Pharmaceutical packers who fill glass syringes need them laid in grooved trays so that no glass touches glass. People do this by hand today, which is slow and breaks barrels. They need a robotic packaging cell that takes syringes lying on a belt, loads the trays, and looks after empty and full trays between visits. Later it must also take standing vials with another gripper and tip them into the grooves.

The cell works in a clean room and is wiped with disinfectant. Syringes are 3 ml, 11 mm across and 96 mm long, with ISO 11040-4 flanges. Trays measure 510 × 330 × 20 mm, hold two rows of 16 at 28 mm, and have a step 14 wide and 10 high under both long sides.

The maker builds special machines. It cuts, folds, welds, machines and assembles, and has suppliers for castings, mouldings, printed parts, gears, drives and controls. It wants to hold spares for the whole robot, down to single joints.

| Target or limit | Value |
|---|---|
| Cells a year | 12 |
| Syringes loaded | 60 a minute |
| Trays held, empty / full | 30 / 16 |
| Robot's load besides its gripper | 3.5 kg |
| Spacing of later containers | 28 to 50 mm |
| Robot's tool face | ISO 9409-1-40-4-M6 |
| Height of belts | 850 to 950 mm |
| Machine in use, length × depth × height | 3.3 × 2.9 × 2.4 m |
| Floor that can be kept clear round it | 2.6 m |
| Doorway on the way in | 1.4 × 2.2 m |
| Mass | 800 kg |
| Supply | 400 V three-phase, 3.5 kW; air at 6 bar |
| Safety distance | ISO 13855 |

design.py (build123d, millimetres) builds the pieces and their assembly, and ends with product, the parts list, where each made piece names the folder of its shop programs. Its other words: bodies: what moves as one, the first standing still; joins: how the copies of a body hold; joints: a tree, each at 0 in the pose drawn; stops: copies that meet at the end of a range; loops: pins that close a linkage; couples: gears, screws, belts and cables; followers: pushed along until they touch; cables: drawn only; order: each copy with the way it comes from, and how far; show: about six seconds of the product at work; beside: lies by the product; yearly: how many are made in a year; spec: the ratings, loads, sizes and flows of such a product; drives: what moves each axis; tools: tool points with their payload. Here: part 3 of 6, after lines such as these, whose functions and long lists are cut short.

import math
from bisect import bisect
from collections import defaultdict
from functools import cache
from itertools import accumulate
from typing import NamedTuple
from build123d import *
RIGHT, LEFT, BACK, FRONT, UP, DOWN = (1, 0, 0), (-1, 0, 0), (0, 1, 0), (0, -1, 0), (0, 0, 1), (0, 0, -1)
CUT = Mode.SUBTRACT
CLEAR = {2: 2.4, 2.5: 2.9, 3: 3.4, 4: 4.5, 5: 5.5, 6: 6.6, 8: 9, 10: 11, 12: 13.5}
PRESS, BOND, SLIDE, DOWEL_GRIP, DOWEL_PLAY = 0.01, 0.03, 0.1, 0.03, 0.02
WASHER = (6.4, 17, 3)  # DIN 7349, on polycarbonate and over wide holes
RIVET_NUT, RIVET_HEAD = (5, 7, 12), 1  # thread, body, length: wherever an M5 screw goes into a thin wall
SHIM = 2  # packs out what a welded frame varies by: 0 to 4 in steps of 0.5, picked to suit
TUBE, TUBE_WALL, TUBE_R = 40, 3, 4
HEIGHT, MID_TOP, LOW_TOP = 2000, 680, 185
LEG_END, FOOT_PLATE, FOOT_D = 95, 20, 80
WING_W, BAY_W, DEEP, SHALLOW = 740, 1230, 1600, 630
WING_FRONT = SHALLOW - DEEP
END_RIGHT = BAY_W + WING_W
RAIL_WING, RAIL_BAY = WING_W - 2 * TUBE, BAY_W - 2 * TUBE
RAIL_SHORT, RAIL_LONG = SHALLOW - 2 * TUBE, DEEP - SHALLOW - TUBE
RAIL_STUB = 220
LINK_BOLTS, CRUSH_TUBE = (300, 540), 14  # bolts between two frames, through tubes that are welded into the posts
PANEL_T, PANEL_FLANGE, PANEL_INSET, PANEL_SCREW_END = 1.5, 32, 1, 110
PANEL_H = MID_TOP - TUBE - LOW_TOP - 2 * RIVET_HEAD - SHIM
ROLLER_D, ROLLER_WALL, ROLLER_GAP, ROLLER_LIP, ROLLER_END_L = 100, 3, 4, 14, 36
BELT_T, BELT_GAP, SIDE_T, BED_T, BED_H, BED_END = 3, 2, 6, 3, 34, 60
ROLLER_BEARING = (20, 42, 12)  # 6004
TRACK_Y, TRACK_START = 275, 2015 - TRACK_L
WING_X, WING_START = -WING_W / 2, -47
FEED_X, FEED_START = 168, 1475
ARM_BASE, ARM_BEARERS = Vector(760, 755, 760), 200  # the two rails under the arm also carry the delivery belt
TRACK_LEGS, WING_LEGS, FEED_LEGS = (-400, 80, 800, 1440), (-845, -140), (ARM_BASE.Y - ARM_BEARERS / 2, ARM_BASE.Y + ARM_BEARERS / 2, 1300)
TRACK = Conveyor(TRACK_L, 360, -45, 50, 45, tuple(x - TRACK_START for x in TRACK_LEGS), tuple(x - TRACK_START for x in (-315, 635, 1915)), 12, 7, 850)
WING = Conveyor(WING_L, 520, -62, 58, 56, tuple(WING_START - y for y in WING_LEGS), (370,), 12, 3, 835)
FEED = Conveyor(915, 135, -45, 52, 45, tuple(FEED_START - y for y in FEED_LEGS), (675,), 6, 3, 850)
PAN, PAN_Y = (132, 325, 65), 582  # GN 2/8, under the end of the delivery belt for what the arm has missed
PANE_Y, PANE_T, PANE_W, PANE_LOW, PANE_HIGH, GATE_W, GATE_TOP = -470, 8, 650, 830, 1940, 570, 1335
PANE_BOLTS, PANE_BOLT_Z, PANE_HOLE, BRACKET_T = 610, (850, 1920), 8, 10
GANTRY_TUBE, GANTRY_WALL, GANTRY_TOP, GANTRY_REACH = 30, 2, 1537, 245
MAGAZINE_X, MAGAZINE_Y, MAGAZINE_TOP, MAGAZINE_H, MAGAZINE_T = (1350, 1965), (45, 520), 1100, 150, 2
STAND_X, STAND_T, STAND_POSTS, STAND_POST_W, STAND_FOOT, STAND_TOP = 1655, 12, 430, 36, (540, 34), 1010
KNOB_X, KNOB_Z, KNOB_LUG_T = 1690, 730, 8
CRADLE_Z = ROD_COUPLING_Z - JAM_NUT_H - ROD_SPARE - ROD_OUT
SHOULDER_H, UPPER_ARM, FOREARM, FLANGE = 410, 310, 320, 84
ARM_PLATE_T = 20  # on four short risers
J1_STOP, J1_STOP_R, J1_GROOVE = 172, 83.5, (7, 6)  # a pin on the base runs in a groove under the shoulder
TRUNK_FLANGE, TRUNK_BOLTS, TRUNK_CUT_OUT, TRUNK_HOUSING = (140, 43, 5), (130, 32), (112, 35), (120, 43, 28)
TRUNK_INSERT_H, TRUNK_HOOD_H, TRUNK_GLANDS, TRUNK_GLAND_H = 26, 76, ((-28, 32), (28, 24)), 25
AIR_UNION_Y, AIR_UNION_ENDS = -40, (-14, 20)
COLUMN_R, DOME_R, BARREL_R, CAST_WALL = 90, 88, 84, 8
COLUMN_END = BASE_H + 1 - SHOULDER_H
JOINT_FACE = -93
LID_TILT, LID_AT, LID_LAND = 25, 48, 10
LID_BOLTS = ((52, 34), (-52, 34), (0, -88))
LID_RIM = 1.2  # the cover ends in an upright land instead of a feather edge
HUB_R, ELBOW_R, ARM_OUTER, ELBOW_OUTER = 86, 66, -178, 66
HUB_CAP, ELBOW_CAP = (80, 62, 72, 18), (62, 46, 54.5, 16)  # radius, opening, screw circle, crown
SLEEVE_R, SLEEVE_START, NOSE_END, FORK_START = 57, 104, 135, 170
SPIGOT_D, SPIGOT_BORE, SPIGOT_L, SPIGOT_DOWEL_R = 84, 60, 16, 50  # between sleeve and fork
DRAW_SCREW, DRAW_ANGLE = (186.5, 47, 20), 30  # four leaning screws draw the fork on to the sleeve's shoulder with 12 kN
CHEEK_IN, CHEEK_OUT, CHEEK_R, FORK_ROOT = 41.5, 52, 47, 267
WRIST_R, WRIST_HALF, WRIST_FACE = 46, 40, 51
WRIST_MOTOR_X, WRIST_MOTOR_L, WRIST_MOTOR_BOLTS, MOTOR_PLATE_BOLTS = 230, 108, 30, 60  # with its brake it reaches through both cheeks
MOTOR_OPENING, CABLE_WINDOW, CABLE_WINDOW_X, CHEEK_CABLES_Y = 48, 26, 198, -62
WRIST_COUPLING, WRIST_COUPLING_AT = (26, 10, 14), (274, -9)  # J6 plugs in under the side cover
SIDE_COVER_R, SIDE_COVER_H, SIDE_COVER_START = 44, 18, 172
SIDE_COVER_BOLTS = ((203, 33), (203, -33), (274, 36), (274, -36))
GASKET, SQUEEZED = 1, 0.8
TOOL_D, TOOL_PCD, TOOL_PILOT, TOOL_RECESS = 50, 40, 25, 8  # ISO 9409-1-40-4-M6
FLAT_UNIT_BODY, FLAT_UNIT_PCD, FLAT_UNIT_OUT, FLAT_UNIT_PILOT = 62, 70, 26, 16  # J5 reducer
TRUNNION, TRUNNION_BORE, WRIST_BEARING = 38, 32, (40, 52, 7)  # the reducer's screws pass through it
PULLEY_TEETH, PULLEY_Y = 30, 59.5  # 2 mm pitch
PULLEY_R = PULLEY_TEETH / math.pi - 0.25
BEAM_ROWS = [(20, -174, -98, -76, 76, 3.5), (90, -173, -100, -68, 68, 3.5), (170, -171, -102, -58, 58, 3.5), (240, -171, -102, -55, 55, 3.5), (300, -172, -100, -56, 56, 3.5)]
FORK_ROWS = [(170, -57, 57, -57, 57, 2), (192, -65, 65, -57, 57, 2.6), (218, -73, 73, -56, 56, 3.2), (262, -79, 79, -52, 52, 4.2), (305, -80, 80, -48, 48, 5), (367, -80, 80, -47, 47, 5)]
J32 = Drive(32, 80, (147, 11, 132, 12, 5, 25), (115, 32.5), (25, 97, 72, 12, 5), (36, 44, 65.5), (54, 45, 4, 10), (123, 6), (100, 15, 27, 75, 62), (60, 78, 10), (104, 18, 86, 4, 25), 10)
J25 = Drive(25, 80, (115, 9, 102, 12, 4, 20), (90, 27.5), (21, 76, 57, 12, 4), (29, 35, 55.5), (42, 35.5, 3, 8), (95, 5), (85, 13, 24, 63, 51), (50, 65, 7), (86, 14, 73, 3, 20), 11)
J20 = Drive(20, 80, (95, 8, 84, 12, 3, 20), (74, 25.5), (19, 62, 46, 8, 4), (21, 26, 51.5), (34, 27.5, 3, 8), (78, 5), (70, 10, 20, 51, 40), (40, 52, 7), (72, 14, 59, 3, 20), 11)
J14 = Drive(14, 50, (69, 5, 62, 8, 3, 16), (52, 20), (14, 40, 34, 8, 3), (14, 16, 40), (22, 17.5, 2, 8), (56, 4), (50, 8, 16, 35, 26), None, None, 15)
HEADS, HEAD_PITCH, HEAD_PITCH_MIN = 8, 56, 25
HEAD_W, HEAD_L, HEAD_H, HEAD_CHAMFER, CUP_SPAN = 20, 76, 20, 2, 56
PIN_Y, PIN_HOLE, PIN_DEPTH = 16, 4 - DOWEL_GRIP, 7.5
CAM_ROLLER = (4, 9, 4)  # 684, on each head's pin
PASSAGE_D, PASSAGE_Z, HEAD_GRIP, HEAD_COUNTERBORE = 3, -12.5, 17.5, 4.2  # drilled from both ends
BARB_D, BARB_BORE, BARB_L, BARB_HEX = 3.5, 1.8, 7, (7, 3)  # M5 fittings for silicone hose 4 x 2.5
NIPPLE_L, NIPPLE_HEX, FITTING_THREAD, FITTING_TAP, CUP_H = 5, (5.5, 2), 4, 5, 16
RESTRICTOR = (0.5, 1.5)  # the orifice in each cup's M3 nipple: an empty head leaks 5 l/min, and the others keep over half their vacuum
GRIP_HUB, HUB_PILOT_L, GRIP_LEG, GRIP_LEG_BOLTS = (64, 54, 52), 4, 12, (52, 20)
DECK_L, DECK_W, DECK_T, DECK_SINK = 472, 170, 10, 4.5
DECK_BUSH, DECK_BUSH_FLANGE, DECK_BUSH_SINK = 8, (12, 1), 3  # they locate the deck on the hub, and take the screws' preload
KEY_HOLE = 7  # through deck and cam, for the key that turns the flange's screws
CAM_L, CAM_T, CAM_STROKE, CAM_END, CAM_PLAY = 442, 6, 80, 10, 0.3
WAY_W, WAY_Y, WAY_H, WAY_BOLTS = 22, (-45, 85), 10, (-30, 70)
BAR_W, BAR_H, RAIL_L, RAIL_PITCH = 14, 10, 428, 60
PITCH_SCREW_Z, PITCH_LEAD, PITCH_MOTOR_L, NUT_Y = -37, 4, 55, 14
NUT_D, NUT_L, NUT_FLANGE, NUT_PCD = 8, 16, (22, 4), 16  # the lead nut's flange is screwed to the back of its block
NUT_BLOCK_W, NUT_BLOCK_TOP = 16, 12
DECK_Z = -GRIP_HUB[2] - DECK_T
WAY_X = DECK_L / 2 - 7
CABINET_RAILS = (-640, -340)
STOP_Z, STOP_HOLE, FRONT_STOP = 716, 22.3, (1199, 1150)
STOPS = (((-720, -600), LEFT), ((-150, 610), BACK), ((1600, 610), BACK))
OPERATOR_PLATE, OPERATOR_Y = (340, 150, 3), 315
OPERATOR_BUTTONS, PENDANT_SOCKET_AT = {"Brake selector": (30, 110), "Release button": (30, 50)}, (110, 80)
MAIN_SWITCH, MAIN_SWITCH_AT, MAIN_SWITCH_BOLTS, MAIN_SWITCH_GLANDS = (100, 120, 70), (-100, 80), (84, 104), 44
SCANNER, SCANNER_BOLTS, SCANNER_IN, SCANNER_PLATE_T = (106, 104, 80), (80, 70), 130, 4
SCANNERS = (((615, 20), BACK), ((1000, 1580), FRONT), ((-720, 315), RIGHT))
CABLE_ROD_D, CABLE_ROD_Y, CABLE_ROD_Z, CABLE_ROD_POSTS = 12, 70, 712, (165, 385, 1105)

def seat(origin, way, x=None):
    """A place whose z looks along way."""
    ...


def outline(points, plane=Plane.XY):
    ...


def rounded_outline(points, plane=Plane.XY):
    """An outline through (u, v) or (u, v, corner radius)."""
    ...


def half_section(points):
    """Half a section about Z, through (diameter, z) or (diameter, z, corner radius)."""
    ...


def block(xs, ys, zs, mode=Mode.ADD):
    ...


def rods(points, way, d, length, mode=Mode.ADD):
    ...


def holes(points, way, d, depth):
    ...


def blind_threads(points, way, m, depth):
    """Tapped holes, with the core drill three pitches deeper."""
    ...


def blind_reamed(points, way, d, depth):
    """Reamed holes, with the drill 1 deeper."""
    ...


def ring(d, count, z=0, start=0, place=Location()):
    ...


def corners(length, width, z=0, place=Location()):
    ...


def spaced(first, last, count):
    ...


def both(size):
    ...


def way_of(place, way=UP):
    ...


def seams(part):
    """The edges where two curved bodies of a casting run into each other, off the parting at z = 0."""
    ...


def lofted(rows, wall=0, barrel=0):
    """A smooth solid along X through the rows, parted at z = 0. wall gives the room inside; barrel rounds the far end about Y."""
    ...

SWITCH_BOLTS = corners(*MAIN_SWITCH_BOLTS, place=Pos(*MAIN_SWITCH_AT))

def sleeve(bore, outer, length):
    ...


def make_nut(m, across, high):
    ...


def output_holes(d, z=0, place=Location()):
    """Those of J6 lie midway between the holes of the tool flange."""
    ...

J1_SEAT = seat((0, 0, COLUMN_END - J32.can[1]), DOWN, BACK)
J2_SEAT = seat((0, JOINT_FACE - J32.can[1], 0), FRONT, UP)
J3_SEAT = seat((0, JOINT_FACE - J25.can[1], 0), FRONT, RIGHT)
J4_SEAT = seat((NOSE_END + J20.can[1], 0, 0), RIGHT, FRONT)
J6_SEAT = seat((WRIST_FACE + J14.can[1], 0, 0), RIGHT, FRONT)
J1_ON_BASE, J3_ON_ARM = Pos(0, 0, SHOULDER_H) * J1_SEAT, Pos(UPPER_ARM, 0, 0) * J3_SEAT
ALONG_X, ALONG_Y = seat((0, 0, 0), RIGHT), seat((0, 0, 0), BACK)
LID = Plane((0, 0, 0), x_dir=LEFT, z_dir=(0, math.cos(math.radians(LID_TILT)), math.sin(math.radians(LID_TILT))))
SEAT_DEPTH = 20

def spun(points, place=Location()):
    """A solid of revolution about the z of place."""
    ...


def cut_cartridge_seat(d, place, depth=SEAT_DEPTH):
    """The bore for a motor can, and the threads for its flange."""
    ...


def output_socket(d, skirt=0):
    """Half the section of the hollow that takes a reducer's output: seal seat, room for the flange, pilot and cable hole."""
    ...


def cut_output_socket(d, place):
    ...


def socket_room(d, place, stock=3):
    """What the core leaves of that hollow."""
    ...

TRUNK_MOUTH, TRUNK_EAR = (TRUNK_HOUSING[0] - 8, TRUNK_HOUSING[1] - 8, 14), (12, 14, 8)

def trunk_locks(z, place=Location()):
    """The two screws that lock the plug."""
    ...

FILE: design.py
def make_trunk_socket():
    """z = 0 is the underside of the connector plate. Its modules are drawn as one block."""
    with BuildPart() as socket:
        with BuildSketch():
            RectangleRounded(*TRUNK_FLANGE[:2], 4)
        extrude(amount=-TRUNK_FLANGE[2])
        with BuildSketch():
            RectangleRounded(*TRUNK_HOUSING[:2], 4)
        extrude(amount=-TRUNK_HOUSING[2])
        block(*(both(size - 2) for size in TRUNK_CUT_OUT), (0, TRUNK_INSERT_H))
        block(both(TRUNK_HOUSING[0] + 2 * TRUNK_EAR[0]), both(TRUNK_EAR[1]), (-TRUNK_HOUSING[2], 12 - TRUNK_HOUSING[2]))
        block(both(TRUNK_MOUTH[0]), both(TRUNK_MOUTH[1]), (-TRUNK_HOUSING[2], TRUNK_MOUTH[2] - TRUNK_HOUSING[2]), CUT)
        holes(trunk_locks(-TRUNK_HOUSING[2]), UP, 5, 12)
        holes(corners(*TRUNK_BOLTS), DOWN, CLEAR[4], TRUNK_FLANGE[2])
    return socket.part


def make_trunk_plug():
    """z = 0 lies on the socket's rim."""
    with BuildPart() as hood:
        with BuildSketch():
            RectangleRounded(*TRUNK_HOUSING[:2], 4)
        extrude(amount=-TRUNK_HOOD_H)
        block(both(TRUNK_MOUTH[0] - 0.2), both(TRUNK_MOUTH[1] - 0.2), (0, TRUNK_MOUTH[2] - 0.5))
        block(both(TRUNK_HOUSING[0] + 2 * TRUNK_EAR[0]), both(TRUNK_EAR[1]), (-TRUNK_EAR[2], 0))
        holes(trunk_locks(0), DOWN, CLEAR[5], TRUNK_EAR[2])
        for x, d in TRUNK_GLANDS:
            rods([(x, 0, -TRUNK_HOOD_H)], DOWN, d, TRUNK_GLAND_H)
    return hood.part


def make_air_union():
    """z = 0 is the underside of the connector plate."""
    low, high = AIR_UNION_ENDS
    with BuildPart() as union:
        add(make_nut(4, 14, 5).moved(Pos(0, 0, -5)))
        revolve(half_section([(4, low), (12, low), (12, high), (4, high)]), Axis.Z)
    return union.part


# Shoulder


def column(wall=0, low=COLUMN_END):
    """The shoulder's column and dome, or the hollow in them."""
    dome = DOME_R - wall
    r = dome if wall else COLUMN_R  # a straight core, so that the wall thickens toward the flange that feeds it
    crease = [(r, -116), (r - 1, -112)] if not wall else []
    side = Wire.make_polygon([(x, 0, z) for x, z in [(0, dome), (0, low), (r, low), *crease, (dome, 0)]], close=False)
    crown = Edge.make_three_point_arc((dome, 0, 0), (dome * math.sqrt(0.5), 0, dome * math.sqrt(0.5)), (0, 0, dome))
    return Solid.revolve(Face(Wire([*side.edges(), crown])), 360, Axis.Z)


def beyond_lid(at):
    return Solid.make_box(400, 500, 200, Plane(LID.from_local_coords((-200, -300, at)), x_dir=LID.x_dir, z_dir=LID.z_dir))


@cache
def shoulder_skin():
    with BuildPart() as skin:
        add(column())
        rods([(0, 0, 0)], FRONT, 2 * BARREL_R, -JOINT_FACE)
        fillet(skin.edges().filter_by(GeomType.BSPLINE), 3)
    return skin.part


def lid_opening(start, length):
    return Solid.extrude(LID.offset(start) * Face(Wire([Edge.make_ellipse(50, 60)])).moved(Pos(0, -10)), LID.z_dir * length)


@cache
def shoulder_room():
    neck = J32.can[0] - 6
    with BuildPart() as room:
        add(column(CAST_WALL, COLUMN_END + SEAT_DEPTH))
        rods([(0, 0, 0)], FRONT, 2 * (BARREL_R - CAST_WALL), -JOINT_FACE - SEAT_DEPTH)
        add(beyond_lid(LID_AT - LID_LAND), mode=CUT)
        add(lid_opening(20, LID_AT + 10))
        rods([(0, 0, COLUMN_END - 30)], UP, neck, 60)
        rods([(0, JOINT_FACE - 30, 0)], BACK, neck, 60)
    return room.part


def lid_bolts(at):
    return [LID.from_local_coords((x, y, at)) for x, y in LID_BOLTS]


def stop_groove():
    with BuildSketch() as groove:
        SlotArc(Edge.make_circle(J1_STOP_R, start_angle=-J1_STOP, end_angle=J1_STOP), J1_GROOVE[0])
    return groove.face().moved(Pos(0, 0, COLUMN_END))


def make_shoulder():
    with BuildPart() as shoulder:
        add(shoulder_skin())
        add(beyond_lid(LID_AT), mode=CUT)
        add(shoulder_room(), mode=CUT)
        cut_cartridge_seat(J32, J1_SEAT, SEAT_DEPTH + 2)
        cut_cartridge_seat(J32, J2_SEAT, SEAT_DEPTH + 2)
        holes(lid_bolts(LID_AT), -LID.z_dir, 5, LID_LAND + 0.5)
        extrude(stop_groove(), J1_GROOVE[1], dir=UP, mode=CUT)
    return shoulder.part


LID_SCREW_Z = 4


def make_shoulder_cover():
    """Its rim lies on z = 0."""
    lying, bolts = LID.offset(LID_AT + SQUEEZED).location.inverse(), [(*p, 0) for p in LID_BOLTS]
    with BuildPart() as cover:
        add(column().moved(lying))
        with BuildPart(mode=CUT):
            add(column(3.5).moved(lying))
            holes([(*p, -1) for p in LID_BOLTS], UP, 17, 40)
        split(bisect_by=Plane.XY.offset(LID_RIM))
        extrude(cover.faces().filter_by(Plane.XY).sort_by(Axis.Z)[0], LID_RIM, dir=DOWN)
        holes(bolts, UP, CLEAR[5], 5)
        holes([(*p, LID_SCREW_Z) for p in LID_BOLTS], UP, 10.5, 40)
    return cover.part


def make_shoulder_gasket():
    with BuildPart() as gasket:
        half = [(72, 72, 71), (72, -14, 70), (49, -70, 130), (19, -102, 40)]
        extrude(rounded_outline(half + [(-x, y, r) for x, y, r in reversed(half)]), GASKET, dir=UP)
        with BuildSketch():
            with Locations((0, -10)):
                SlotOverall(124, 104, rotation=90)
        extrude(amount=GASKET, mode=CUT)
        holes([(*p, 0) for p in LID_BOLTS], UP, CLEAR[5], GASKET)
    return gasket.part


# Upper arm and elbow

HUB_CAP_AT = seat((0, ARM_OUTER, 0), FRONT, LEFT)
ARM_CAP_AT = seat((UPPER_ARM, ARM_OUTER, 0), FRONT, RIGHT)
ELBOW_CAP_AT = seat((0, ELBOW_OUTER, 0), BACK, LEFT)


def cap_bolts(cap, z=0, place=Location()):
    return ring(2 * cap[2], 3, z, 0, place)


def hub_shape(r, cap):
    return [(0, JOINT_FACE - 1), (2 * r, JOINT_FACE - 1), (2 * r, ARM_OUTER + 22, 50), (2 * cap[0], ARM_OUTER), (0, ARM_OUTER)]


@cache
def upper_arm_skin():
    with BuildPart() as skin:
        add(lofted(BEAM_ROWS))
        add(spun(hub_shape(HUB_R, HUB_CAP), seat((0, 0, 0), BACK, LEFT)))
        add(spun(hub_shape(ELBOW_R, ELBOW_CAP), seat((UPPER_ARM, 0, 0), BACK)))
        fillet(seams(skin), 3)
    return skin.part


@cache
def upper_arm_room():
    with BuildPart() as room:
        add(lofted(BEAM_ROWS, 6))
        for d, place, cap, r in ((J32, J2_SEAT, HUB_CAP, HUB_R), (J25, J3_ON_ARM, ELBOW_CAP, ELBOW_R)):
            floor = d.output[0] + d.wall + 2.5
            add(spun([(0, -20), (2 * r - 1, -20), (2 * r - 1, floor), (0, floor)], place), mode=CUT)
            add(spun([(0, floor), (2 * cap[1], floor), (2 * cap[1], 110), (0, 110)], place))
            add(socket_room(d, place))
    return room.part


def make_upper_arm():
    with BuildPart() as arm:
        add(upper_arm_skin())
        add(upper_arm_room(), mode=CUT)
        cut_output_socket(J32, J2_SEAT)
        cut_output_socket(J25, J3_ON_ARM)
        blind_threads(cap_bolts(HUB_CAP, 0, HUB_CAP_AT) + cap_bolts(ELBOW_CAP, 0, ARM_CAP_AT), BACK, 4, 8.5)
    return arm.part


@cache
def elbow_skin():
    barrel = [(0, JOINT_FACE), (2 * ELBOW_R, JOINT_FACE), (2 * ELBOW_R, ELBOW_OUTER - 18, 50), (2 * ELBOW_CAP[0], ELBOW_OUTER), (0, ELBOW_OUTER)]
    neck = [(0, 0), (126, 0), (125, 50, 200), (2 * SLEEVE_R, SLEEVE_START - 1), (0, SLEEVE_START - 1)]
    with BuildPart() as skin:
        add(spun(barrel, seat((0, 0, 0), BACK, LEFT)))
        add(spun(neck, ALONG_X))
        rods([(SLEEVE_START - 2, 0, 0)], RIGHT, J20.flange[0], NOSE_END - SLEEVE_START + 2)
        fillet(skin.edges().filter_by(GeomType.BSPLINE), 6)
    return skin.part


@cache
def elbow_room():
    inside, opening, neck = 2 * (ELBOW_R - CAST_WALL), 2 * ELBOW_CAP[1], J25.can[0] - 6
    barrel = [(0, JOINT_FACE - 30), (neck, JOINT_FACE - 30), (neck, JOINT_FACE + 18), (inside, JOINT_FACE + 18, 5), (inside, ELBOW_OUTER - 14, 5), (opening, ELBOW_OUTER - 14), (opening, ELBOW_OUTER + 30), (0, ELBOW_OUTER + 30)]
    nose = [(0, 0), (98, 0), (96, SLEEVE_START - 10, 5), (J20.can[0] - 6, SLEEVE_START - 6), (J20.can[0] - 6, NOSE_END + 30), (0, NOSE_END + 30)]
    with BuildPart() as room:
        add(spun(barrel, seat((0, 0, 0), BACK, LEFT)))
        add(spun(nose, ALONG_X))
    return room.part


def make_elbow():
    with BuildPart() as elbow:
        add(elbow_skin())
        add(elbow_room(), mode=CUT)
        cut_cartridge_seat(J25, J3_SEAT)
        cut_cartridge_seat(J20, J4_SEAT, NOSE_END - SLEEVE_START + 10)
        blind_threads(cap_bolts(ELBOW_CAP, 0, ELBOW_CAP_AT), FRONT, 4, 8.5)
    return elbow.part


CAP_SEAT = 4


def domed_cap(cap):
    r, opening, circle, crown = cap
    with BuildPart() as dome:
        with BuildSketch(Plane.XZ):
            with BuildLine():
                Polyline((0, crown), (0, crown - 3.5), (opening - 10, crown - 7), (opening, 0), (r, 0), (r - 1.5, 5))
                Spline((r - 1.5, 5), (circle - 4, crown - 6), (0, crown), tangents=((-0.4, 1), (-1, 0)))
            make_face()
        revolve(axis=Axis.Z)
        holes(cap_bolts(cap), UP, CLEAR[4], CAP_SEAT)
        holes(cap_bolts(cap, CAP_SEAT), UP, 8.5, crown)
    return dome.part


def cap_gasket(cap):
    with BuildPart() as gasket:
        add(sleeve(2 * cap[1], 2 * cap[0], GASKET))
        holes(cap_bolts(cap), UP, CLEAR[4], GASKET)
    return gasket.part


def make_hub_cap():
    return domed_cap(HUB_CAP)


def make_elbow_cap():
    return domed_cap(ELBOW_CAP)


def make_hub_gasket():
    return cap_gasket(HUB_CAP)


def make_elbow_gasket():
    return cap_gasket(ELBOW_CAP)


# Forearm and wrist


def draw_screws(side, down=0, place=Location()):
    """The seats of the two draw screws in one cheek, or points further down them, and the way that their heads look."""
    x, y, z = DRAW_SCREW
    way = Vector(math.sin(math.radians(DRAW_ANGLE)), side * math.cos(math.radians(DRAW_ANGLE)), 0)
    return [(place * Pos(Vector(x, side * y, at) - way * down)).position for at in (-z, z)], way_of(place, way)


DRAW_CLEAR, DRAW_THREAD = 14, 12


def make_forearm_sleeve():
    """In the frame of J4's reducer."""
    face, outer, fit = J20.output[0] + J20.wall, 2 * SLEEVE_R, SPIGOT_D - SLIDE
    socket, end = output_socket(J20, NOSE_END + 1 - SLEEVE_START), face + SPIGOT_L
    with BuildPart() as cup:
        spigot = [(SPIGOT_BORE, face), (SPIGOT_BORE, end), (fit - 1.6, end), (fit, end - 0.8), (fit, face), (outer, face), (outer, socket[0][1])]
        revolve(half_section([*socket, (J20.shaft[1] + 2, face), *spigot]), Axis.Z)
        holes(output_holes(J20), UP, CLEAR[4], J20.wall)
        blind_reamed([(0, SPIGOT_DOWEL_R, face)], DOWN, 4 - DOWEL_GRIP, 6)
        for side in (-1, 1):
            points, way = draw_screws(side, DRAW_CLEAR, J4_SEAT.inverse())
            holes(points, way, CLEAR[5], 8)
            blind_threads(points, -way, 5, DRAW_THREAD)
    return cup.part


def scoop(grow=0):
    """The hollow in the forearm's back, which falls toward the wrist."""
    ramp = Plane((FORK_START + 4, 0, 58), x_dir=BACK, z_dir=(1, 0, -0.3))
    shape = rounded_outline([(-30 - grow, -grow, 14 + grow), (30 + grow, -grow, 14 + grow), (42 + grow, 60), (-42 - grow, 60)], ramp.offset(-20))
    return Solid.extrude(shape, ramp.z_dir * 125)


def fork_gap(grow=0):
    """Room for the wrist to swing; the cheeks lean away from the parting."""
    root, half = FORK_ROOT - grow, CHEEK_IN + grow

    def level(z):
        x, y = root - 0.47 * abs(z), half + 0.03 * abs(z)
        return rounded_outline([(x, -y, 6), (400, -y), (400, y), (x, y, 6)], Plane.XY.offset(z)).outer_wire()

    return Solid.make_loft([level(z) for z in (-70, 0, 70)], ruled=True)


@cache
def fork_skin():
    with BuildPart() as skin:
        add(lofted(FORK_ROWS, barrel=CHEEK_R))
        add([scoop(), fork_gap()], mode=CUT)
    return skin.part

@cache
def fork_room():
    with BuildPart() as room:
        with BuildSketch(Plane.YZ.offset(FORK_START + SPIGOT_L + 1)):
            RectangleRounded(2 * (CHEEK_OUT - 10), 96, 32)
        extrude(amount=FORK_ROOT - FORK_START)
        add([scoop(5.5), fork_gap(7)], mode=CUT)
        rods([(FORK_START - 30, 0, 0)], RIGHT, SPIGOT_D - 6, 31 + SPIGOT_L)
    return room.part


def make_forearm_fork():
    with BuildPart() as fork:
        add(fork_skin())
        for side in (-1, 1):
            block((FORK_START - 1, 400), (side * CHEEK_OUT, side * 100), both(140), CUT)
        add(fork_room(), mode=CUT)
        add(spun([(0, 0), (SPIGOT_D + 1, 0), (SPIGOT_D, 0.5), (SPIGOT_D, SPIGOT_L + 1.5), (0, SPIGOT_L + 1.5)], Pos(FORK_START, 0, 0) * ALONG_X), mode=CUT)
        holes([(FOREARM, CHEEK_OUT, 0)], FRONT, FLAT_UNIT_BODY, 12)
        holes([(FOREARM, -CHEEK_OUT, 0)], BACK, WRIST_BEARING[1] + BOND, 12)
        holes([(CABLE_WINDOW_X, -CHEEK_OUT, 0)], BACK, CABLE_WINDOW, 12)
        blind_reamed([(FORK_START, 0, -SPIGOT_DOWEL_R)], RIGHT, 4 + DOWEL_PLAY, 7)
        holes(ring(FLAT_UNIT_PCD, 8, CHEEK_OUT, 22.5, Pos(FOREARM, 0, 0) * ALONG_Y), FRONT, 3, 12)
        blind_threads([(WRIST_MOTOR_X, CHEEK_OUT, z) for z in both(MOTOR_PLATE_BOLTS)], FRONT, 4, 6)
        for side in (-1, 1):
            holes([(WRIST_MOTOR_X, side * CHEEK_OUT, 0)], (0, -side, 0), MOTOR_OPENING, 12)
            points, way = draw_screws(side)
            holes(points, way, 9.5, 12)
            holes(points, -way, CLEAR[5], DRAW_CLEAR + 1)
            blind_threads([(x, side * CHEEK_OUT, z) for x, z in SIDE_COVER_BOLTS], (0, -side, 0), 3, 6)
    return fork.part


def side_cover_outline(shrink=0):
    r, start, end = SIDE_COVER_R - shrink, SIDE_COVER_START + shrink, FOREARM + SIDE_COVER_R - shrink
    return rounded_outline([(start, -r, r - 0.5), (end, -r, r - 0.5), (end, r, r - 0.5), (start, r, r - 0.5)])


def make_side_cover():
    bolts = [(*p, 0) for p in SIDE_COVER_BOLTS]
    with BuildPart() as cover:
        extrude(side_cover_outline(), SIDE_COVER_H, dir=UP)
        fillet(cover.edges().group_by(Axis.Z)[-1], 10)
        with BuildPart(mode=CUT) as hollow:
            extrude(side_cover_outline(2.2), SIDE_COVER_H - 2.2, dir=UP)
            fillet(hollow.edges().group_by(Axis.Z)[-1], 7.8)
            holes(bolts, UP, 10.5, SIDE_COVER_H)
        holes(bolts, UP, CLEAR[3], SIDE_COVER_H)
        holes([(*p, 10) for p in SIDE_COVER_BOLTS], UP, 6.5, SIDE_COVER_H)
    return cover.part


def make_side_gasket():
    bolts = [(*p, 0) for p in SIDE_COVER_BOLTS]
    with BuildPart() as gasket:
        extrude(side_cover_outline(), GASKET, dir=UP)
        with BuildPart(mode=CUT):
            extrude(side_cover_outline(3.5), GASKET, dir=UP)
            holes(bolts, UP, 12, GASKET)
        holes(bolts, UP, CLEAR[3], GASKET)
    return gasket.part


def wrist_bolts(y):
    return ring(FLAT_UNIT_OUT, 8, y, 22.5, ALONG_Y)


WRIST_BOLT_Y = 32


def make_wrist_body():
    d, bore = 2 * WRIST_R, J14.can[0]
    with BuildPart() as wrist:
        add(spun([(0, -WRIST_R), (30, -WRIST_R), (d, -22, 34), (d, 20, 60), (78, WRIST_FACE), (0, WRIST_FACE)], ALONG_X))
        for side in (-1, 1):
            block(both(120), (side * WRIST_HALF, side * 60), both(120), CUT)
        cut_cartridge_seat(J14, J6_SEAT, WRIST_FACE + 24)
        holes([(0, -WRIST_HALF, 0)], BACK, TRUNNION, WRIST_HALF - 15)
        holes([(0, WRIST_HALF, 0)], FRONT, FLAT_UNIT_PILOT, 15)
        holes(wrist_bolts(WRIST_HALF), FRONT, CLEAR[3], 10)
        holes(wrist_bolts(WRIST_BOLT_Y), FRONT, 6.2, 10)
    return wrist.part


def make_trunnion():
    """z = 0 lies on the wrist body."""
    spigot, journal = TRUNNION + 0.06, WRIST_BEARING[0] - BOND
    with BuildPart() as pin:
        outside = [(spigot - 1, -8), (spigot, -7.5), (spigot, 0), (45, 0), (45, 2), (43, 2), (43, 3), (journal, 3), (journal, 9.5), (journal - 1, 10)]
        revolve(half_section([(TRUNNION_BORE, -8), *outside, (TRUNNION_BORE + 2, 10), (TRUNNION_BORE, 9)]), Axis.Z)
    return pin.part


def make_tool_flange():
    """In the frame of J6's reducer. Its face is ISO 9409-1-40-4-M6."""
    socket, face = output_socket(J14), J14.output[0] + J14.wall
    with BuildPart() as flange:
        recess = [(J14.shaft[1] + 2, face - TOOL_RECESS), (TOOL_PILOT, face - TOOL_RECESS), (TOOL_PILOT, face - 0.5), (TOOL_PILOT + 1, face)]
        nose = [(TOOL_D - 1, face), (TOOL_D, face - 0.5), (TOOL_D, face - 6), (70, face - 6), (78, face - 10), (78, socket[0][1])]
        revolve(half_section(socket + recess + nose), Axis.Z)
        holes(output_holes(J14), UP, CLEAR[3], J14.wall)
        holes(output_holes(J14, 6), UP, 6, J14.wall)
        holes(ring(TOOL_PCD, 4, face, 45), DOWN, 6, J14.wall + 2)
        holes([(0, TOOL_PCD / 2, face)], DOWN, 6 + DOWEL_PLAY, J14.wall + 2)
    return flange.part


def make_flat_reducer():
    """J5. Its z is the forearm's Y."""
    with BuildPart() as housing:
        shape = [(44.2, CHEEK_IN + 0.5), (FLAT_UNIT_BODY - 0.02, CHEEK_IN + 0.5), (FLAT_UNIT_BODY - 0.02, CHEEK_OUT), (77, CHEEK_OUT), (77, CHEEK_OUT + 5), (60, CHEEK_OUT + 5), (60, PULLEY_Y - 1), (14.2, PULLEY_Y - 1), (14.2, 50), (44.2, 50)]
        revolve(half_section(shape), Axis.Z)
        holes(ring(FLAT_UNIT_PCD, 8, CHEEK_OUT, 22.5), UP, CLEAR[3], 5)
    return housing.part


def make_flat_reducer_output():
    with BuildPart() as disc:
        pilot, tip = FLAT_UNIT_PILOT - 0.02, WRIST_HALF - 4
        revolve(half_section([(0, tip), (pilot - 1, tip), (pilot, tip + 0.5), (pilot, WRIST_HALF), (44, WRIST_HALF), (44, 49.9), (0, 49.9)]), Axis.Z)
        holes(ring(FLAT_UNIT_OUT, 8, WRIST_HALF, 22.5), UP, 3, 6)
    return disc.part


def flatted_shaft(d, low):
    with BuildPart() as shaft:
        revolve(half_section([(0, low), (d, low), (d, PULLEY_Y), (8, PULLEY_Y), (8, PULLEY_Y + 8), (0, PULLEY_Y + 8)]), Axis.Z)
        block((3.5, 5), both(8), (PULLEY_Y, PULLEY_Y + 8), CUT)
    return shaft.part


def make_flat_reducer_input():
    return flatted_shaft(14, 50)


def make_wrist_motor():
    back = CHEEK_OUT - WRIST_MOTOR_L
    with BuildPart() as case:
        revolve(half_section([(0, back), (38, back), (42, back + 2), (42, CHEEK_OUT), (20, CHEEK_OUT), (20, CHEEK_OUT + 2), (10.1, CHEEK_OUT + 2), (10.1, 10), (0, 10)]), Axis.Z)
        holes(ring(WRIST_MOTOR_BOLTS, 4, CHEEK_OUT, 45), DOWN, 3, 7)
    return case.part


def make_wrist_motor_shaft():
    return flatted_shaft(10, 10.1)


def make_wrist_coupling():
    length, width, high = WRIST_COUPLING
    with BuildPart() as coupling:
        block(both(length), both(width), (0, high))
        chamfer(coupling.edges().filter_by(Axis.X).group_by(Axis.Z)[-1], 1.5)
    return coupling.part


def make_motor_plate():
    with BuildPart() as plate:
        with BuildSketch():
            RectangleRounded(36, MOTOR_PLATE_BOLTS + 14, 9)
            Circle(20.2 / 2, mode=CUT)
            with Locations(*[(0, y) for y in both(MOTOR_PLATE_BOLTS)]):
                SlotCenterToCenter(3, CLEAR[4], mode=CUT)  # belt tension
        extrude(amount=3)
        holes(ring(WRIST_MOTOR_BOLTS, 4, 0, 45), UP, CLEAR[3], 3)
    return plate.part


def make_pulley():
    d = 2 * PULLEY_R
    with BuildPart() as pulley:
        revolve(half_section([(0, 0), (d + 4, 0), (d + 4, 0.8), (d, 0.8), (d, 7.4), (d + 4, 7.4), (d + 4, 8.2), (0, 8.2)]), Axis.Z)
        with BuildPart(mode=CUT):
            rods([(0, 0, 0)], UP, 8, 8.2)
            block((3.5, 5), both(8), (0, 8.2), CUT)
    return pulley.part


def make_timing_belt():
    with BuildPart() as belt:
        with BuildSketch():
            SlotCenterToCenter(FOREARM - WRIST_MOTOR_X, 2 * PULLEY_R + 2)
            SlotCenterToCenter(FOREARM - WRIST_MOTOR_X, 2 * PULLEY_R, mode=CUT)
        extrude(amount=6)
    return belt.part


# Gripper


def head_x(k, pitch=HEAD_PITCH):
    return (k - (HEADS - 1) / 2) * pitch


MOTOR_BRACKET_BOLTS = [(x, z) for x in both(GRIP_LEG_BOLTS[0]) for z in (-42, -26)]


def make_gripper_hub():
    """Its top mates with ISO 9409-1-40-4-M6."""
    length, width, high = GRIP_HUB
    with BuildPart() as hub:
        block(both(length), both(width), (-high, 0))
        block(both(length - 2 * GRIP_LEG), both(width), (-high, -8), CUT)
        rods([(0, 0, 0)], UP, TOOL_PILOT - 0.04, HUB_PILOT_L)
        holes([(0, 0, HUB_PILOT_L)], DOWN, 13, HUB_PILOT_L + 8)
        holes(ring(TOOL_PCD, 4, 0, 45), DOWN, CLEAR[6], 8)
        holes([(0, TOOL_PCD / 2, 0)], DOWN, 6 - DOWEL_GRIP, 8)
        holes(corners(*GRIP_LEG_BOLTS, -high), UP, DECK_BUSH, DECK_BUSH_SINK)
        blind_threads(corners(*GRIP_LEG_BOLTS, DECK_BUSH_SINK - high), UP, 5, 12)
        blind_threads([(x, width / 2, z) for x, z in MOTOR_BRACKET_BOLTS], FRONT, 4, 8)
    return hub.part


def make_gripper_deck():
    with BuildPart() as deck:
        with BuildSketch():
            Rectangle(DECK_L, DECK_W)
            fillet(vertices(), 8)
            with Locations((0, NUT_Y - CAM_STROKE / 2)):
                RectangleRounded(18, CAM_STROKE + 24, 3.5, mode=CUT)
        extrude(amount=DECK_T)
        holes(corners(*GRIP_LEG_BOLTS), UP, DECK_BUSH, DECK_T)
        holes(corners(*GRIP_LEG_BOLTS), UP, DECK_BUSH_FLANGE[0] + 1, DECK_SINK)
        holes(ring(TOOL_PCD, 4, 0, 45), UP, KEY_HOLE, DECK_T)
        holes([(x, y, 0) for x in both(2 * WAY_X) for y in (*WAY_BOLTS, 0)], UP, CLEAR[4], DECK_T)
    return deck.part


def make_deck_bush():
    """The deck lies on z = 0."""
    (flange, t), d, top = DECK_BUSH_FLANGE, DECK_BUSH - 0.04, DECK_T - DECK_SINK + DECK_BUSH_SINK
    with BuildPart() as bush:
        revolve(half_section([(CLEAR[5], -t), (flange, -t), (flange, 0), (d, 0), (d, top - 0.3), (d - 0.6, top), (CLEAR[5], top)]), Axis.Z)
    return bush.part


def cam_slot(k):
    """From where the pin stands at the widest pitch to where it stands at the narrowest."""
    return Vector(head_x(k), PIN_Y), Vector(head_x(k, HEAD_PITCH_MIN), PIN_Y + CAM_STROKE)


NUT_BOLTS = [(x, NUT_Y) for x in both(9)]


def make_pitch_cam():
    with BuildPart() as cam:
        with BuildSketch():
            with Locations((0, PIN_Y + CAM_STROKE / 2)):
                RectangleRounded(CAM_L, CAM_STROKE + 2 * CAM_END, 4)
            for k in range(HEADS):
                wide, narrow = cam_slot(k)
                with Locations((wide + narrow) / 2):
                    SlotCenterToCenter((narrow - wide).length, CAM_ROLLER[1] + SLIDE, rotation=-(narrow - wide).get_signed_angle(Vector(RIGHT), Vector(UP)), mode=CUT)
        extrude(amount=CAM_T)
        holes([(*p, 0) for p in NUT_BOLTS], UP, CLEAR[3], CAM_T)
        holes(ring(TOOL_PCD, 4, 0, 45)[:2], UP, KEY_HOLE, CAM_T)
    return cam.part


WAY_L = WAY_Y[1] - WAY_Y[0]


def make_cam_way():
    """Symmetric about y = 0; the cam runs in the rebate at -X."""
    edge = DECK_L / 2 - WAY_X
    with BuildPart() as way:
        block((edge - WAY_W, edge), both(WAY_L), (-WAY_H, 0))
        block((edge - WAY_W, CAM_L / 2 + 0.1 - WAY_X), both(WAY_L), (-CAM_T - 2 * CAM_PLAY, 0), CUT)
        holes([(0, y, 0) for y in (*both(WAY_BOLTS[1] - WAY_BOLTS[0]), *both(sum(WAY_Y)))], DOWN, CLEAR[4], WAY_H)
    return way.part


RAIL_BOLTS = spaced(*both(7 * RAIL_PITCH), 8)


def make_rail_bar():
    with BuildPart() as bar:
        block(both(DECK_L), both(BAR_W), (0, BAR_H))
        holes([(x, 0, 0) for x in both(2 * WAY_X)], UP, 4, BAR_H)
        holes([(x, 0, 0) for x in RAIL_BOLTS], UP, 2, BAR_H)
    return bar.part


def make_guide_rail():
    """Size 7; it hangs from z = 0."""
    with BuildPart() as guide:
        waist = [(3.5, 0), (3.5, -2.2), (2.9, -2.8), (3.5, -3.4), (3.5, -4.8)]
        extrude(outline(waist + [(-y, z) for y, z in reversed(waist)], Plane.YZ), RAIL_L / 2, both=True)
        holes([(x, 0, 0) for x in RAIL_BOLTS], DOWN, CLEAR[2], 4.8)
        holes([(x, 0, -2.5) for x in RAIL_BOLTS], DOWN, 4.2, 3)
    return guide.part


CARRIAGE_BOLTS = [(-4, -6), (4, 6)]


def make_carriage():
    with BuildPart() as carriage:
        half = [(8.5, -8), (8.5, -1.5), (3.55, -1.5), (3.55, -2.22), (2.97, -2.8), (3.55, -3.38), (3.55, -4.85)]
        extrude(outline(half + [(-y, z) for y, z in reversed(half)], Plane.YZ), 22.5 / 2, both=True)
        holes([(*p, -8) for p in CARRIAGE_BOLTS], UP, 2, 3.5)
    return carriage.part


HEAD_ENDS = [Vector(0, y, PASSAGE_Z) for y in both(HEAD_L)]
CUP_SEATS = [Vector(0, y, -HEAD_H) for y in both(CUP_SPAN)]


def make_suction_head():
    """A straight passage joins the two hose barbs, and the threads for both cups' nipples open into it."""
    with BuildPart() as head:
        block(both(HEAD_W), both(HEAD_L), (-HEAD_H, 0))
        chamfer(head.edges().filter_by(Axis.Y), HEAD_CHAMFER)
        holes(HEAD_ENDS[:1], BACK, PASSAGE_D, HEAD_L)
        for end, way in zip(HEAD_ENDS, (BACK, FRONT)):
            blind_threads([end], way, 5, FITTING_TAP)
        blind_threads(CUP_SEATS, UP, 3, FITTING_TAP + 1)
        holes([(*p, 0) for p in CARRIAGE_BOLTS], DOWN, CLEAR[2], HEAD_H)
        holes([(*p, -HEAD_GRIP) for p in CARRIAGE_BOLTS], DOWN, HEAD_COUNTERBORE, HEAD_H)
        blind_reamed([(0, PIN_Y, 0)], DOWN, PIN_HOLE, PIN_DEPTH)
    return head.part


def fitting(m, hexagon, length, bore, tip_bore):
    """A screw-in barb; z = 0 is its sealing face."""
    across, high = hexagon
    neck, tip = high + length - RESTRICTOR[1], high + length
    with BuildPart() as barb:
        with BuildSketch():
            RegularPolygon(across / 2, 6, major_radius=False)
        extrude(amount=high)
        rods([(0, 0, 0)], DOWN, m, FITTING_THREAD)
        rods([(0, 0, high)], UP, BARB_D, length)
        holes([(0, 0, neck)], DOWN, bore, neck + FITTING_THREAD)
        holes([(0, 0, tip)], DOWN, tip_bore, RESTRICTOR[1])
    return barb.part


def make_hose_barb():
    return fitting(5, BARB_HEX, BARB_L, BARB_BORE, BARB_BORE)


def make_orifice_nipple():
    return fitting(3, NIPPLE_HEX, NIPPLE_L, 1.5, RESTRICTOR[0])


def make_suction_cup():
    """Its lip is under half the barrel's diameter, so that it seals on the curve."""
    with BuildPart() as cup:
        revolve(half_section([(BARB_D - 0.4, 0), (6.5, 0), (6.5, -6), (7.5, -9), (4, -12), (5, -CUP_H), (4, -CUP_H), (2, -12), (BARB_D - 0.4, -5)]), Axis.Z)
    return cup.part


def make_hose_cap():
    with BuildPart() as cap:
        revolve(half_section([(BARB_D - 0.4, 0), (6, 0), (6, 8), (0, 8), (0, 6.5), (BARB_D - 0.4, 6.5)]), Axis.Z)
    return cap.part


CAM_Z = DECK_Z - CAM_T - CAM_PLAY


def nut_flange_screws(y, z=0):
    return [(0, y, z + side) for side in both(NUT_PCD)]


def make_nut_block():
    """The screw lies on the Y axis."""
    low = CAM_Z + CAM_T - PITCH_SCREW_Z
    with BuildPart() as holder:
        block(both(NUT_BLOCK_W), both(NUT_BLOCK_W), (low, NUT_BLOCK_TOP))
        holes([(0, -NUT_BLOCK_W / 2, 0)], BACK, NUT_D, NUT_BLOCK_W)
        holes(nut_flange_screws(-NUT_BLOCK_W / 2), BACK, CLEAR[3], NUT_BLOCK_W)
        blind_threads([(x, 0, low) for x, _ in NUT_BOLTS], UP, 3, 7)
    return holder.part


def make_motor_bracket():
    """The screw passes through its origin; it takes a NEMA 11 motor."""
    with BuildPart() as plate:
        with BuildSketch():
            with Locations((0, 1.5)):
                RectangleRounded(GRIP_HUB[0], 31, 3)
            Circle(22.2 / 2, mode=CUT)
        extrude(amount=3)
        holes(corners(23, 23), UP, CLEAR[2.5], 3)
        holes([(x, z - PITCH_SCREW_Z, 0) for x, z in MOTOR_BRACKET_BOLTS], UP, CLEAR[4], 3)
    return plate.part


def make_pitch_motor():
    with BuildPart() as case:
        block(both(28), both(28), (-PITCH_MOTOR_L, 0))
        chamfer(case.edges().filter_by(Axis.Z), 2)
        block(both(14), (14, 26), (3 - PITCH_MOTOR_L, 15 - PITCH_MOTOR_L))  # socket
        rods([(0, 0, 0)], UP, 22, 2)
        holes(corners(23, 23), DOWN, 2.5, 4)
        holes([(0, 0, 2)], DOWN, 5.06, 36)
    return case.part


def make_pitch_screw():
    with BuildPart() as screw:
        rods([(0, 0, -33.9)], UP, 5, 142)
    return screw.part


NUT_THREADS = ring(NUT_PCD, 2, 0, 90)


def make_pitch_nut():
    """Its block lies on z = 0."""
    (flange, t), bore, pilot = NUT_FLANGE, 5.1, NUT_D - SLIDE
    end = NUT_L - t
    with BuildPart() as nut:
        revolve(half_section([(bore, -t), (flange, -t), (flange, 0), (pilot, 0), (pilot, end - 0.5), (pilot - 1, end), (bore, end)]), Axis.Z)
        holes(NUT_THREADS, DOWN, 3, t)
    return nut.part


# Where each copy lies, what it is joined to, and the order in which it goes in

PLACES, BODIES, JOINS, JOINTS, COUPLES, LOOPS, DRIVES, ORDER, MEMBERS = defaultdict(list), {"frame": []}, [], [], [], [], [], [], []


def xyz(v):
    return [round(c, 4) for c in Vector(v)]


class Job:
    """Pieces that are built together on the bench. Places and ways are given in the job's own frame."""

    def __init__(self, name, frame=Location(), body="frame"):
        self.name, self.frame, self.body, self.steps = name, frame, body, []

    def place(self, name, at, body=None):
        PLACES[name].append(self.frame * at)
        copy = f"{name}-{len(PLACES[name])}"
        BODIES.setdefault(body or self.body, []).append(copy)
        return copy

    def step(self, copies, *moves):
        """moves: (way, travel), from the place outward."""
        path = [xyz(way_of(self.frame, way) * travel) for way, travel in moves]
        how = {"path": path} if len(path) > 1 else {"from": xyz(way_of(self.frame, moves[0][0])), "travel": moves[0][1]} if path else {}
        self.steps.append({"put": copies, **how})
        return copies

    def put_all(self, name, places, way=None, travel=0, body=None, on=None, join=None, then=()):
        copies = self.step([self.place(name, at, body) for at in places], *[(way, travel), *then] * bool(self.steps))
        JOINS.extend([copy, on, join] for copy in copies if on)
        return copies

    def put(self, name, at, *args, **words):
        return self.put_all(name, [at], *args, **words)[0]

    def unit(self, parts, *moves):
        """The parts of one bought unit: (name, place, body)."""
        return self.step([self.place(*part) for part in parts], *moves)

    def screws(self, name, points, way, body=None, then=()):
        """way."""
        return self.put_all(name, [seat(p, way) for p in points], way, int(name.split("x")[-1]) + 4, body, then=then)

    def rivet_nuts(self, points, way, walls):
        # Each is drawn without the bulge that setting gives it
        nuts = self.put_all("Rivet nut", [seat(p, way) for p in points], way, RIVET_NUT[2] + 2)
        JOINS.extend([nut, wall, "crimp"] for nut, wall in zip(nuts, walls))

    def washered_screws(self, name, points, way, body=None, then=()):
        self.put_all("Thick washer", [seat(p, way) for p in points], way, 5, body, then=then)
        self.screws(name, [Vector(p) + Vector(way) * WASHER[2] for p in points], way, body, then)

    def fit(self, job, *moves):
        ORDER.append({"group": job.name, "steps": job.steps})
        self.step([f"@{job.name}"], *moves)

    def sub(self, name, at=Location(), body=None):
        return Job(f"{self.name} {name}", self.frame * at, body or self.body)


def joint(name, kind, on, moves, place, span=None, **words):
    """A joint along the z of place."""
    JOINTS.append({"name": name, "type": kind, "on": on, "moves": moves, "at": xyz(place.position), "axis": xyz(way_of(place)), **({"range": [round(end, 1) for end in span]} if span else {}), **words})


def drive(name, by, rated, peak, speed, brake=False):
    DRIVES.append({"joint": name, "by": list(by), "rated": rated, "peak": peak, "speed": speed, "brake": brake})


def weld(copy, *others):
    JOINS.extend([copy, other, "weld"] for other in others)


# The three frames

HALF = TUBE / 2
RAILS = {RAIL_WING: "Wing", RAIL_BAY: "Bay", RAIL_SHORT: "Short", RAIL_LONG: "Long", RAIL_STUB: "Stub"}
TOP_RAILS = {WING_W: "Wing top rail", BAY_W: "Bay top rail", SHALLOW: "Short top rail", DEEP: "Long top rail"}
WING_XS, BAY_XS, END_XS = (HALF - WING_W, -HALF), (HALF, BAY_W - HALF), (BAY_W + HALF, END_RIGHT - HALF)
LINE_YS = (WING_FRONT + HALF, HALF, SHALLOW - HALF, DEEP - HALF)
PANELS = []


def member(copy, a, b):
    MEMBERS.append((copy, [min(p) - HALF for p in zip(a, b)], [max(p) + HALF for p in zip(a, b)]))
    return copy


def members_at(point):
    return [copy for copy, low, high in MEMBERS if all(a < p < b for a, p, b in zip(low, point, high))]


def rail_between(job, a, b, top, way=UP):
    """Its ends butt against the members whose middles pass through a and b. Its holes look at the panels."""
    a, b = Vector(*a, top - HALF), Vector(*b, top - HALF)
    ends, along = members_at(a) + members_at(b), (b - a).normalized()
    copy = job.put(f"{RAILS[round((b - a).length) - TUBE]} rail", seat((a + b) / 2, UP if top == LOW_TOP else DOWN, along), way, 50)
    weld(member(copy, a + along * TUBE, b - along * TUBE), *ends)


def stand_on(job, name, place, way=UP):
    """Welds a flat tab to the rail at its foot."""
    copy = job.put(name, place, way, 20)
    weld(copy, members_at(place.position - Vector(way) * HALF)[0])
    return copy


def upright(x, y, way, z=MID_TOP):
    """The place of a flat tab whose thickness runs along way."""
    return seat((x, y, z), way, Vector(UP).cross(Vector(way)))


def foot(job, leg, x, y):
    job.put("Foot plate", Pos(x, y, LEG_END), DOWN, 20, on=leg, join="weld")
    job.put("Nut M16", seat((x, y, LEG_END), DOWN, BACK), DOWN, 20)
    twin = y == HALF and abs(x - BAY_W) == HALF
    job.put("Twin foot" if twin else "Levelling foot", Pos(x, y, 0) * Rot(0, 0, 180 * (x > BAY_W)), DOWN, 45)


def frame(name, xs, ys, posts, open_sides=()):
    """posts: for each line of ys, the kind of its left and right post."""
    job, z = Job(name), HEIGHT - HALF
    round_about = [(xs[0], ys[0]), *((xs[1], y) for y in ys), *((xs[0], y) for y in ys[:0:-1])]
    edges = [(xs[0], ys[0]), (xs[1], ys[0]), (xs[1], ys[-1]), (xs[0], ys[-1])]
    tops = []
    for a, b in zip(edges, edges[1:] + edges[:1]):
        a, b = Vector(*a, z), Vector(*b, z)
        tops.append(member(job.put(TOP_RAILS[round((b - a).length) + TUBE], seat((a + b) / 2, UP, b - a), UP, 50), a, b))
    JOINS.extend([a, b, "weld"] for a, b in zip(tops, tops[1:] + tops[:1]))
    for y, kinds in zip(ys, posts):
        for x, kind in zip(xs, kinds):
            copy = job.put(kind, Pos(x, y, 0), DOWN, 20)
            weld(copy, *members_at((x, y, z)))
            member(copy, (x, y, LEG_END), (x, y, z - TUBE))
            if kind != "Post":
                job.put_all("Crush tube", [seat((x - HALF, y, h), RIGHT) for h in LINK_BOLTS], RIGHT, TUBE + 5, on=copy, join="weld")
            if kind != "Short post":
                foot(job, copy, x, y)
    for k, (a, b) in enumerate(zip(round_about, round_about[1:] + round_about[:1])):
        along = (Vector(b) - Vector(a)).normalized()
        out = along.cross(Vector(UP))
        for top in (LOW_TOP, MID_TOP):
            rail_between(job, a, b, top, out)
        if k not in open_sides:
            PANELS.append((round(math.dist(a, b)) - TUBE, seat((Vector(a) + Vector(b)) / 2 + out * (HALF - PANEL_INSET) + (0, 0, LOW_TOP + RIVET_HEAD + PANEL_H / 2), -out, along)))
    return job


FOOTED, LINKED, SHORT = "Post", "Link post", "Short post"
wing = frame("wing frame", WING_XS, LINE_YS[:3], [(FOOTED, FOOTED), (SHORT, SHORT), (FOOTED, SHORT)], open_sides=(2, 5))
bay = frame("bay frame", BAY_XS, LINE_YS[1:], [(LINKED, LINKED), (LINKED, LINKED), (FOOTED, FOOTED)], open_sides=(1, 5))
end = frame("end frame", END_XS, LINE_YS[1:3], [(LINKED, FOOTED), (SHORT, FOOTED)], open_sides=(1, 3))

for job, xs, top, ys in ((wing, WING_XS, MID_TOP, (*WING_LEGS, HALF)), (wing, WING_XS, LOW_TOP, (HALF,)), (bay, BAY_XS, MID_TOP, (CABLE_ROD_Y, 2 * TRACK_Y - CABLE_ROD_Y, *FEED_LEGS[:2]))):
    for y in ys:
        rail_between(job, (xs[0], y), (xs[1], y), top, FRONT if y == HALF else UP)
for job, x in ((wing, TRACK_LEGS[0]), *((end, STAND_X + x) for x in both(STAND_POSTS))):
    rail_between(job, (x, LINE_YS[1]), (x, LINE_YS[2]), MID_TOP)
for x in CABINET_RAILS:
    rail_between(wing, (x, LINE_YS[0]), (x, LINE_YS[1]), LOW_TOP)
rail_between(bay, (HALF, FEED_LEGS[2]), (HALF + TUBE + RAIL_STUB, FEED_LEGS[2]), MID_TOP)


def frame_at(x):
    return wing if x < 0 else bay if x < BAY_W else end


for side in (-1, 1):
    for x in TRACK_LEGS:
        stand_on(frame_at(x), "Track leg", upright(x, TRACK_Y + side * (TRACK.inside + SIDE_T + SHIM), (0, side, 0)))
    for y in WING_LEGS:
        stand_on(wing, "Wing leg", upright(WING_X + side * (WING.inside + SIDE_T + SHIM), y, (side, 0, 0)))
    for y in FEED_LEGS:
        stand_on(bay, "Track leg", upright(FEED_X + side * (FEED.inside + SIDE_T + SHIM), y, (side, 0, 0)))
    for name, z, way in (("Pane post", MID_TOP, UP), ("Pane lug", HEIGHT - TUBE, DOWN)):
        inward = Vector(-side, 0, 0)
        thickness = inward.cross(Vector(way))
        stand_on(wing, name, seat((WING_XS[side > 0], PANE_Y + BRACKET_T * (thickness.Y < 0), z), thickness, inward), way)

arm_risers = [stand_on(bay, "Arm riser", Pos(p)) for p in corners(ARM_BEARERS, ARM_BEARERS, MID_TOP, Pos(ARM_BASE.X, ARM_BASE.Y))]
arm_plate = bay.put("Arm plate", Pos(ARM_BASE - (0, 0, ARM_PLATE_T)), UP, 20)
weld(arm_plate, *arm_risers)
for y in FEED_LEGS[:2]:
    bearer = members_at((ARM_BASE.X, y, MID_TOP - HALF))[0]
    foot(bay, bay.put("Arm leg", Pos(ARM_BASE.X, y, 0), DOWN, 20, on=bearer, join="weld"), ARM_BASE.X, y)
rod_lugs = [stand_on(bay, "Rod lug", upright(x, CABLE_ROD_Y, RIGHT)) for x in CABLE_ROD_POSTS]
weld(bay.put("Cable rod", Pos(CABLE_ROD_POSTS[0] - 17, CABLE_ROD_Y, CABLE_ROD_Z), RIGHT, 1000), *rod_lugs)
STOP_BRACKETS = [upright(x, y, way) for (x, y), way in STOPS] + [seat((FRONT_STOP[0], TUBE, FRONT_STOP[1]), LEFT, UP)]
STOP_SEATS = [at * Pos(0, STOP_Z - MID_TOP, 3) for at in STOP_BRACKETS]
for at in STOP_BRACKETS:
    stand_on(frame_at(at.position.X), "Stop bracket", at, way_of(at, BACK))
OPERATOR = upright(WING_XS[0], OPERATOR_Y, LEFT)
stand_on(wing, "Operator plate", OPERATOR)
SCANNER_SEATS = []
for (x, y), way in SCANNERS:
    at = seat((x, y, LOW_TOP - TUBE), DOWN, Vector(way).cross(Vector(DOWN)))
    stand_on(frame_at(x), "Scanner plate", at, DOWN)
    SCANNER_SEATS.append(at * Pos(0, SCANNER_IN, SCANNER_PLATE_T) * Rot(180, 0, 0))
KNOB_LUGS = [upright(KNOB_X, MAGAZINE_Y[0] - STAND_T, FRONT), *(upright(STAND_X + x, MAGAZINE_Y[1] + STAND_T, BACK) for x in both(STAND_POSTS))]
for at in KNOB_LUGS:
    stand_on(end, "Knob lug", at)
cradle = end.put("Cradle", Pos(STAND_X, TRACK_Y, CRADLE_Z) * Rot(0, 0, 90), DOWN, 40)
weld(cradle, *[members_at((STAND_X + x, TRACK_Y, MID_TOP - HALF))[0] for x in both(STAND_POSTS)])

BEARER = Vector(GANTRY_TUBE / 2 - TUBE - GANTRY_REACH, SHALLOW / 2, GANTRY_TOP - GANTRY_TUBE / 2)
gantry_arms = []
for y, way in zip(LINE_YS[1:3], (UP, DOWN)):
    gantry_arms.append(wing.put("Gantry arm", seat((-TUBE - GANTRY_REACH / 2, y, BEARER.Z), way), LEFT, 20, on=members_at((-HALF, y, BEARER.Z))[0], join="weld"))
weld(wing.put("Gantry bearer", seat(BEARER, UP, FRONT), UP, 40), *gantry_arms)

EARTH_STUDS = [Pos(x, SHALLOW / 2, LOW_TOP) for x in (WING_XS[1], BAY_XS[0], END_XS[0])]
for at in EARTH_STUDS:
    job = frame_at(at.position.X)
    stand_on(job, "Earth stud", at)
    job.put("Ring terminal", at * Pos(0, 0, 2), UP, 14)
    job.put("Nut M6", at * Pos(0, 0, 3), UP, 14)

cell = Job("cell")
cell.fit(bay)
cell.fit(wing, (LEFT, 100))
cell.fit(end, (RIGHT, 100))
for x in (0, BAY_W):
    bolts = [(x - TUBE, y, z) for y in LINE_YS[1:3] for z in LINK_BOLTS]
    cell.screws("Cap screw M8x90", bolts, LEFT)
    cell.put_all("Nut M8", [seat(Vector(p) + (2 * TUBE, 0, 0), RIGHT) for p in bolts], RIGHT, 14)

# Controls

OPERATOR_FACE = OPERATOR * Pos(0, 0, OPERATOR_PLATE[2])
BUTTON_SEATS = {name: OPERATOR_FACE * Pos(*at) for name, at in OPERATOR_BUTTONS.items()}
PENDANT_SOCKET = OPERATOR_FACE * Pos(*PENDANT_SOCKET_AT)


def button(job, name, at):
    job.put(name, at, way_of(at), 25)
    job.put("Stop contacts" if name == "Stop button" else "Contact block", at, way_of(at, DOWN), 20)


for name, at in [("Stop button", at) for at in STOP_SEATS] + list(BUTTON_SEATS.items()):
    button(cell, name, at)
cell.put("Pendant socket", PENDANT_SOCKET, LEFT, 25)
cell.put("Socket nut", PENDANT_SOCKET * seat((0, 0, -OPERATOR_PLATE[2]), DOWN), RIGHT, 20)
cell.put("Main switch", OPERATOR_FACE * Pos(*MAIN_SWITCH_AT), LEFT, 30)
cell.screws("Button screw M5x12", [(OPERATOR * Pos(p)).position for p in SWITCH_BOLTS], RIGHT)
for at in SCANNER_SEATS:
    cell.put("Scanner", at, DOWN, 20)
    cell.screws("Button screw M5x12", corners(*SCANNER_BOLTS, SCANNER_PLATE_T, at), UP)
reject_pan = cell.put("Reject pan", Pos(FEED_X, PAN_Y, MID_TOP), UP, 20)
JOINS.extend([reject_pan, members_at((FEED_X, y, MID_TOP - HALF))[0], "rests"] for y in (2 * TRACK_Y - CABLE_ROD_Y, FEED_LEGS[0]))

# Conveyors


def roller(job, label, c, at, body, driven=False):
    """Gives the job, its tube, and the end at +Z, which is the gearmotor's."""
    work = job.sub(body, at, f"{job.name} {body}")
    tube = work.put(f"{label} roller", Pos())
    for way in (DOWN, UP):
        face = seat(Vector(way) * (c.inside - ROLLER_GAP), way)
        keyed = driven and way == UP
        plug = work.put("Drive end" if keyed else "Roller end", face, way, 30, on=tube, join="glue")
        if not keyed:
            race = face * Pos(0, 0, -ROLLER_BEARING[2])
            outer, inner = work.unit([("Roller bearing outer", race), ("Roller bearing inner", race, "frame")], (way, 15))
            JOINS.append([outer, plug, "glue"])
            work.put("Stub axle", face * Pos(0, 0, ROLLER_GAP), way, 15, "frame", on=inner, join="press")
    return work, tube, plug
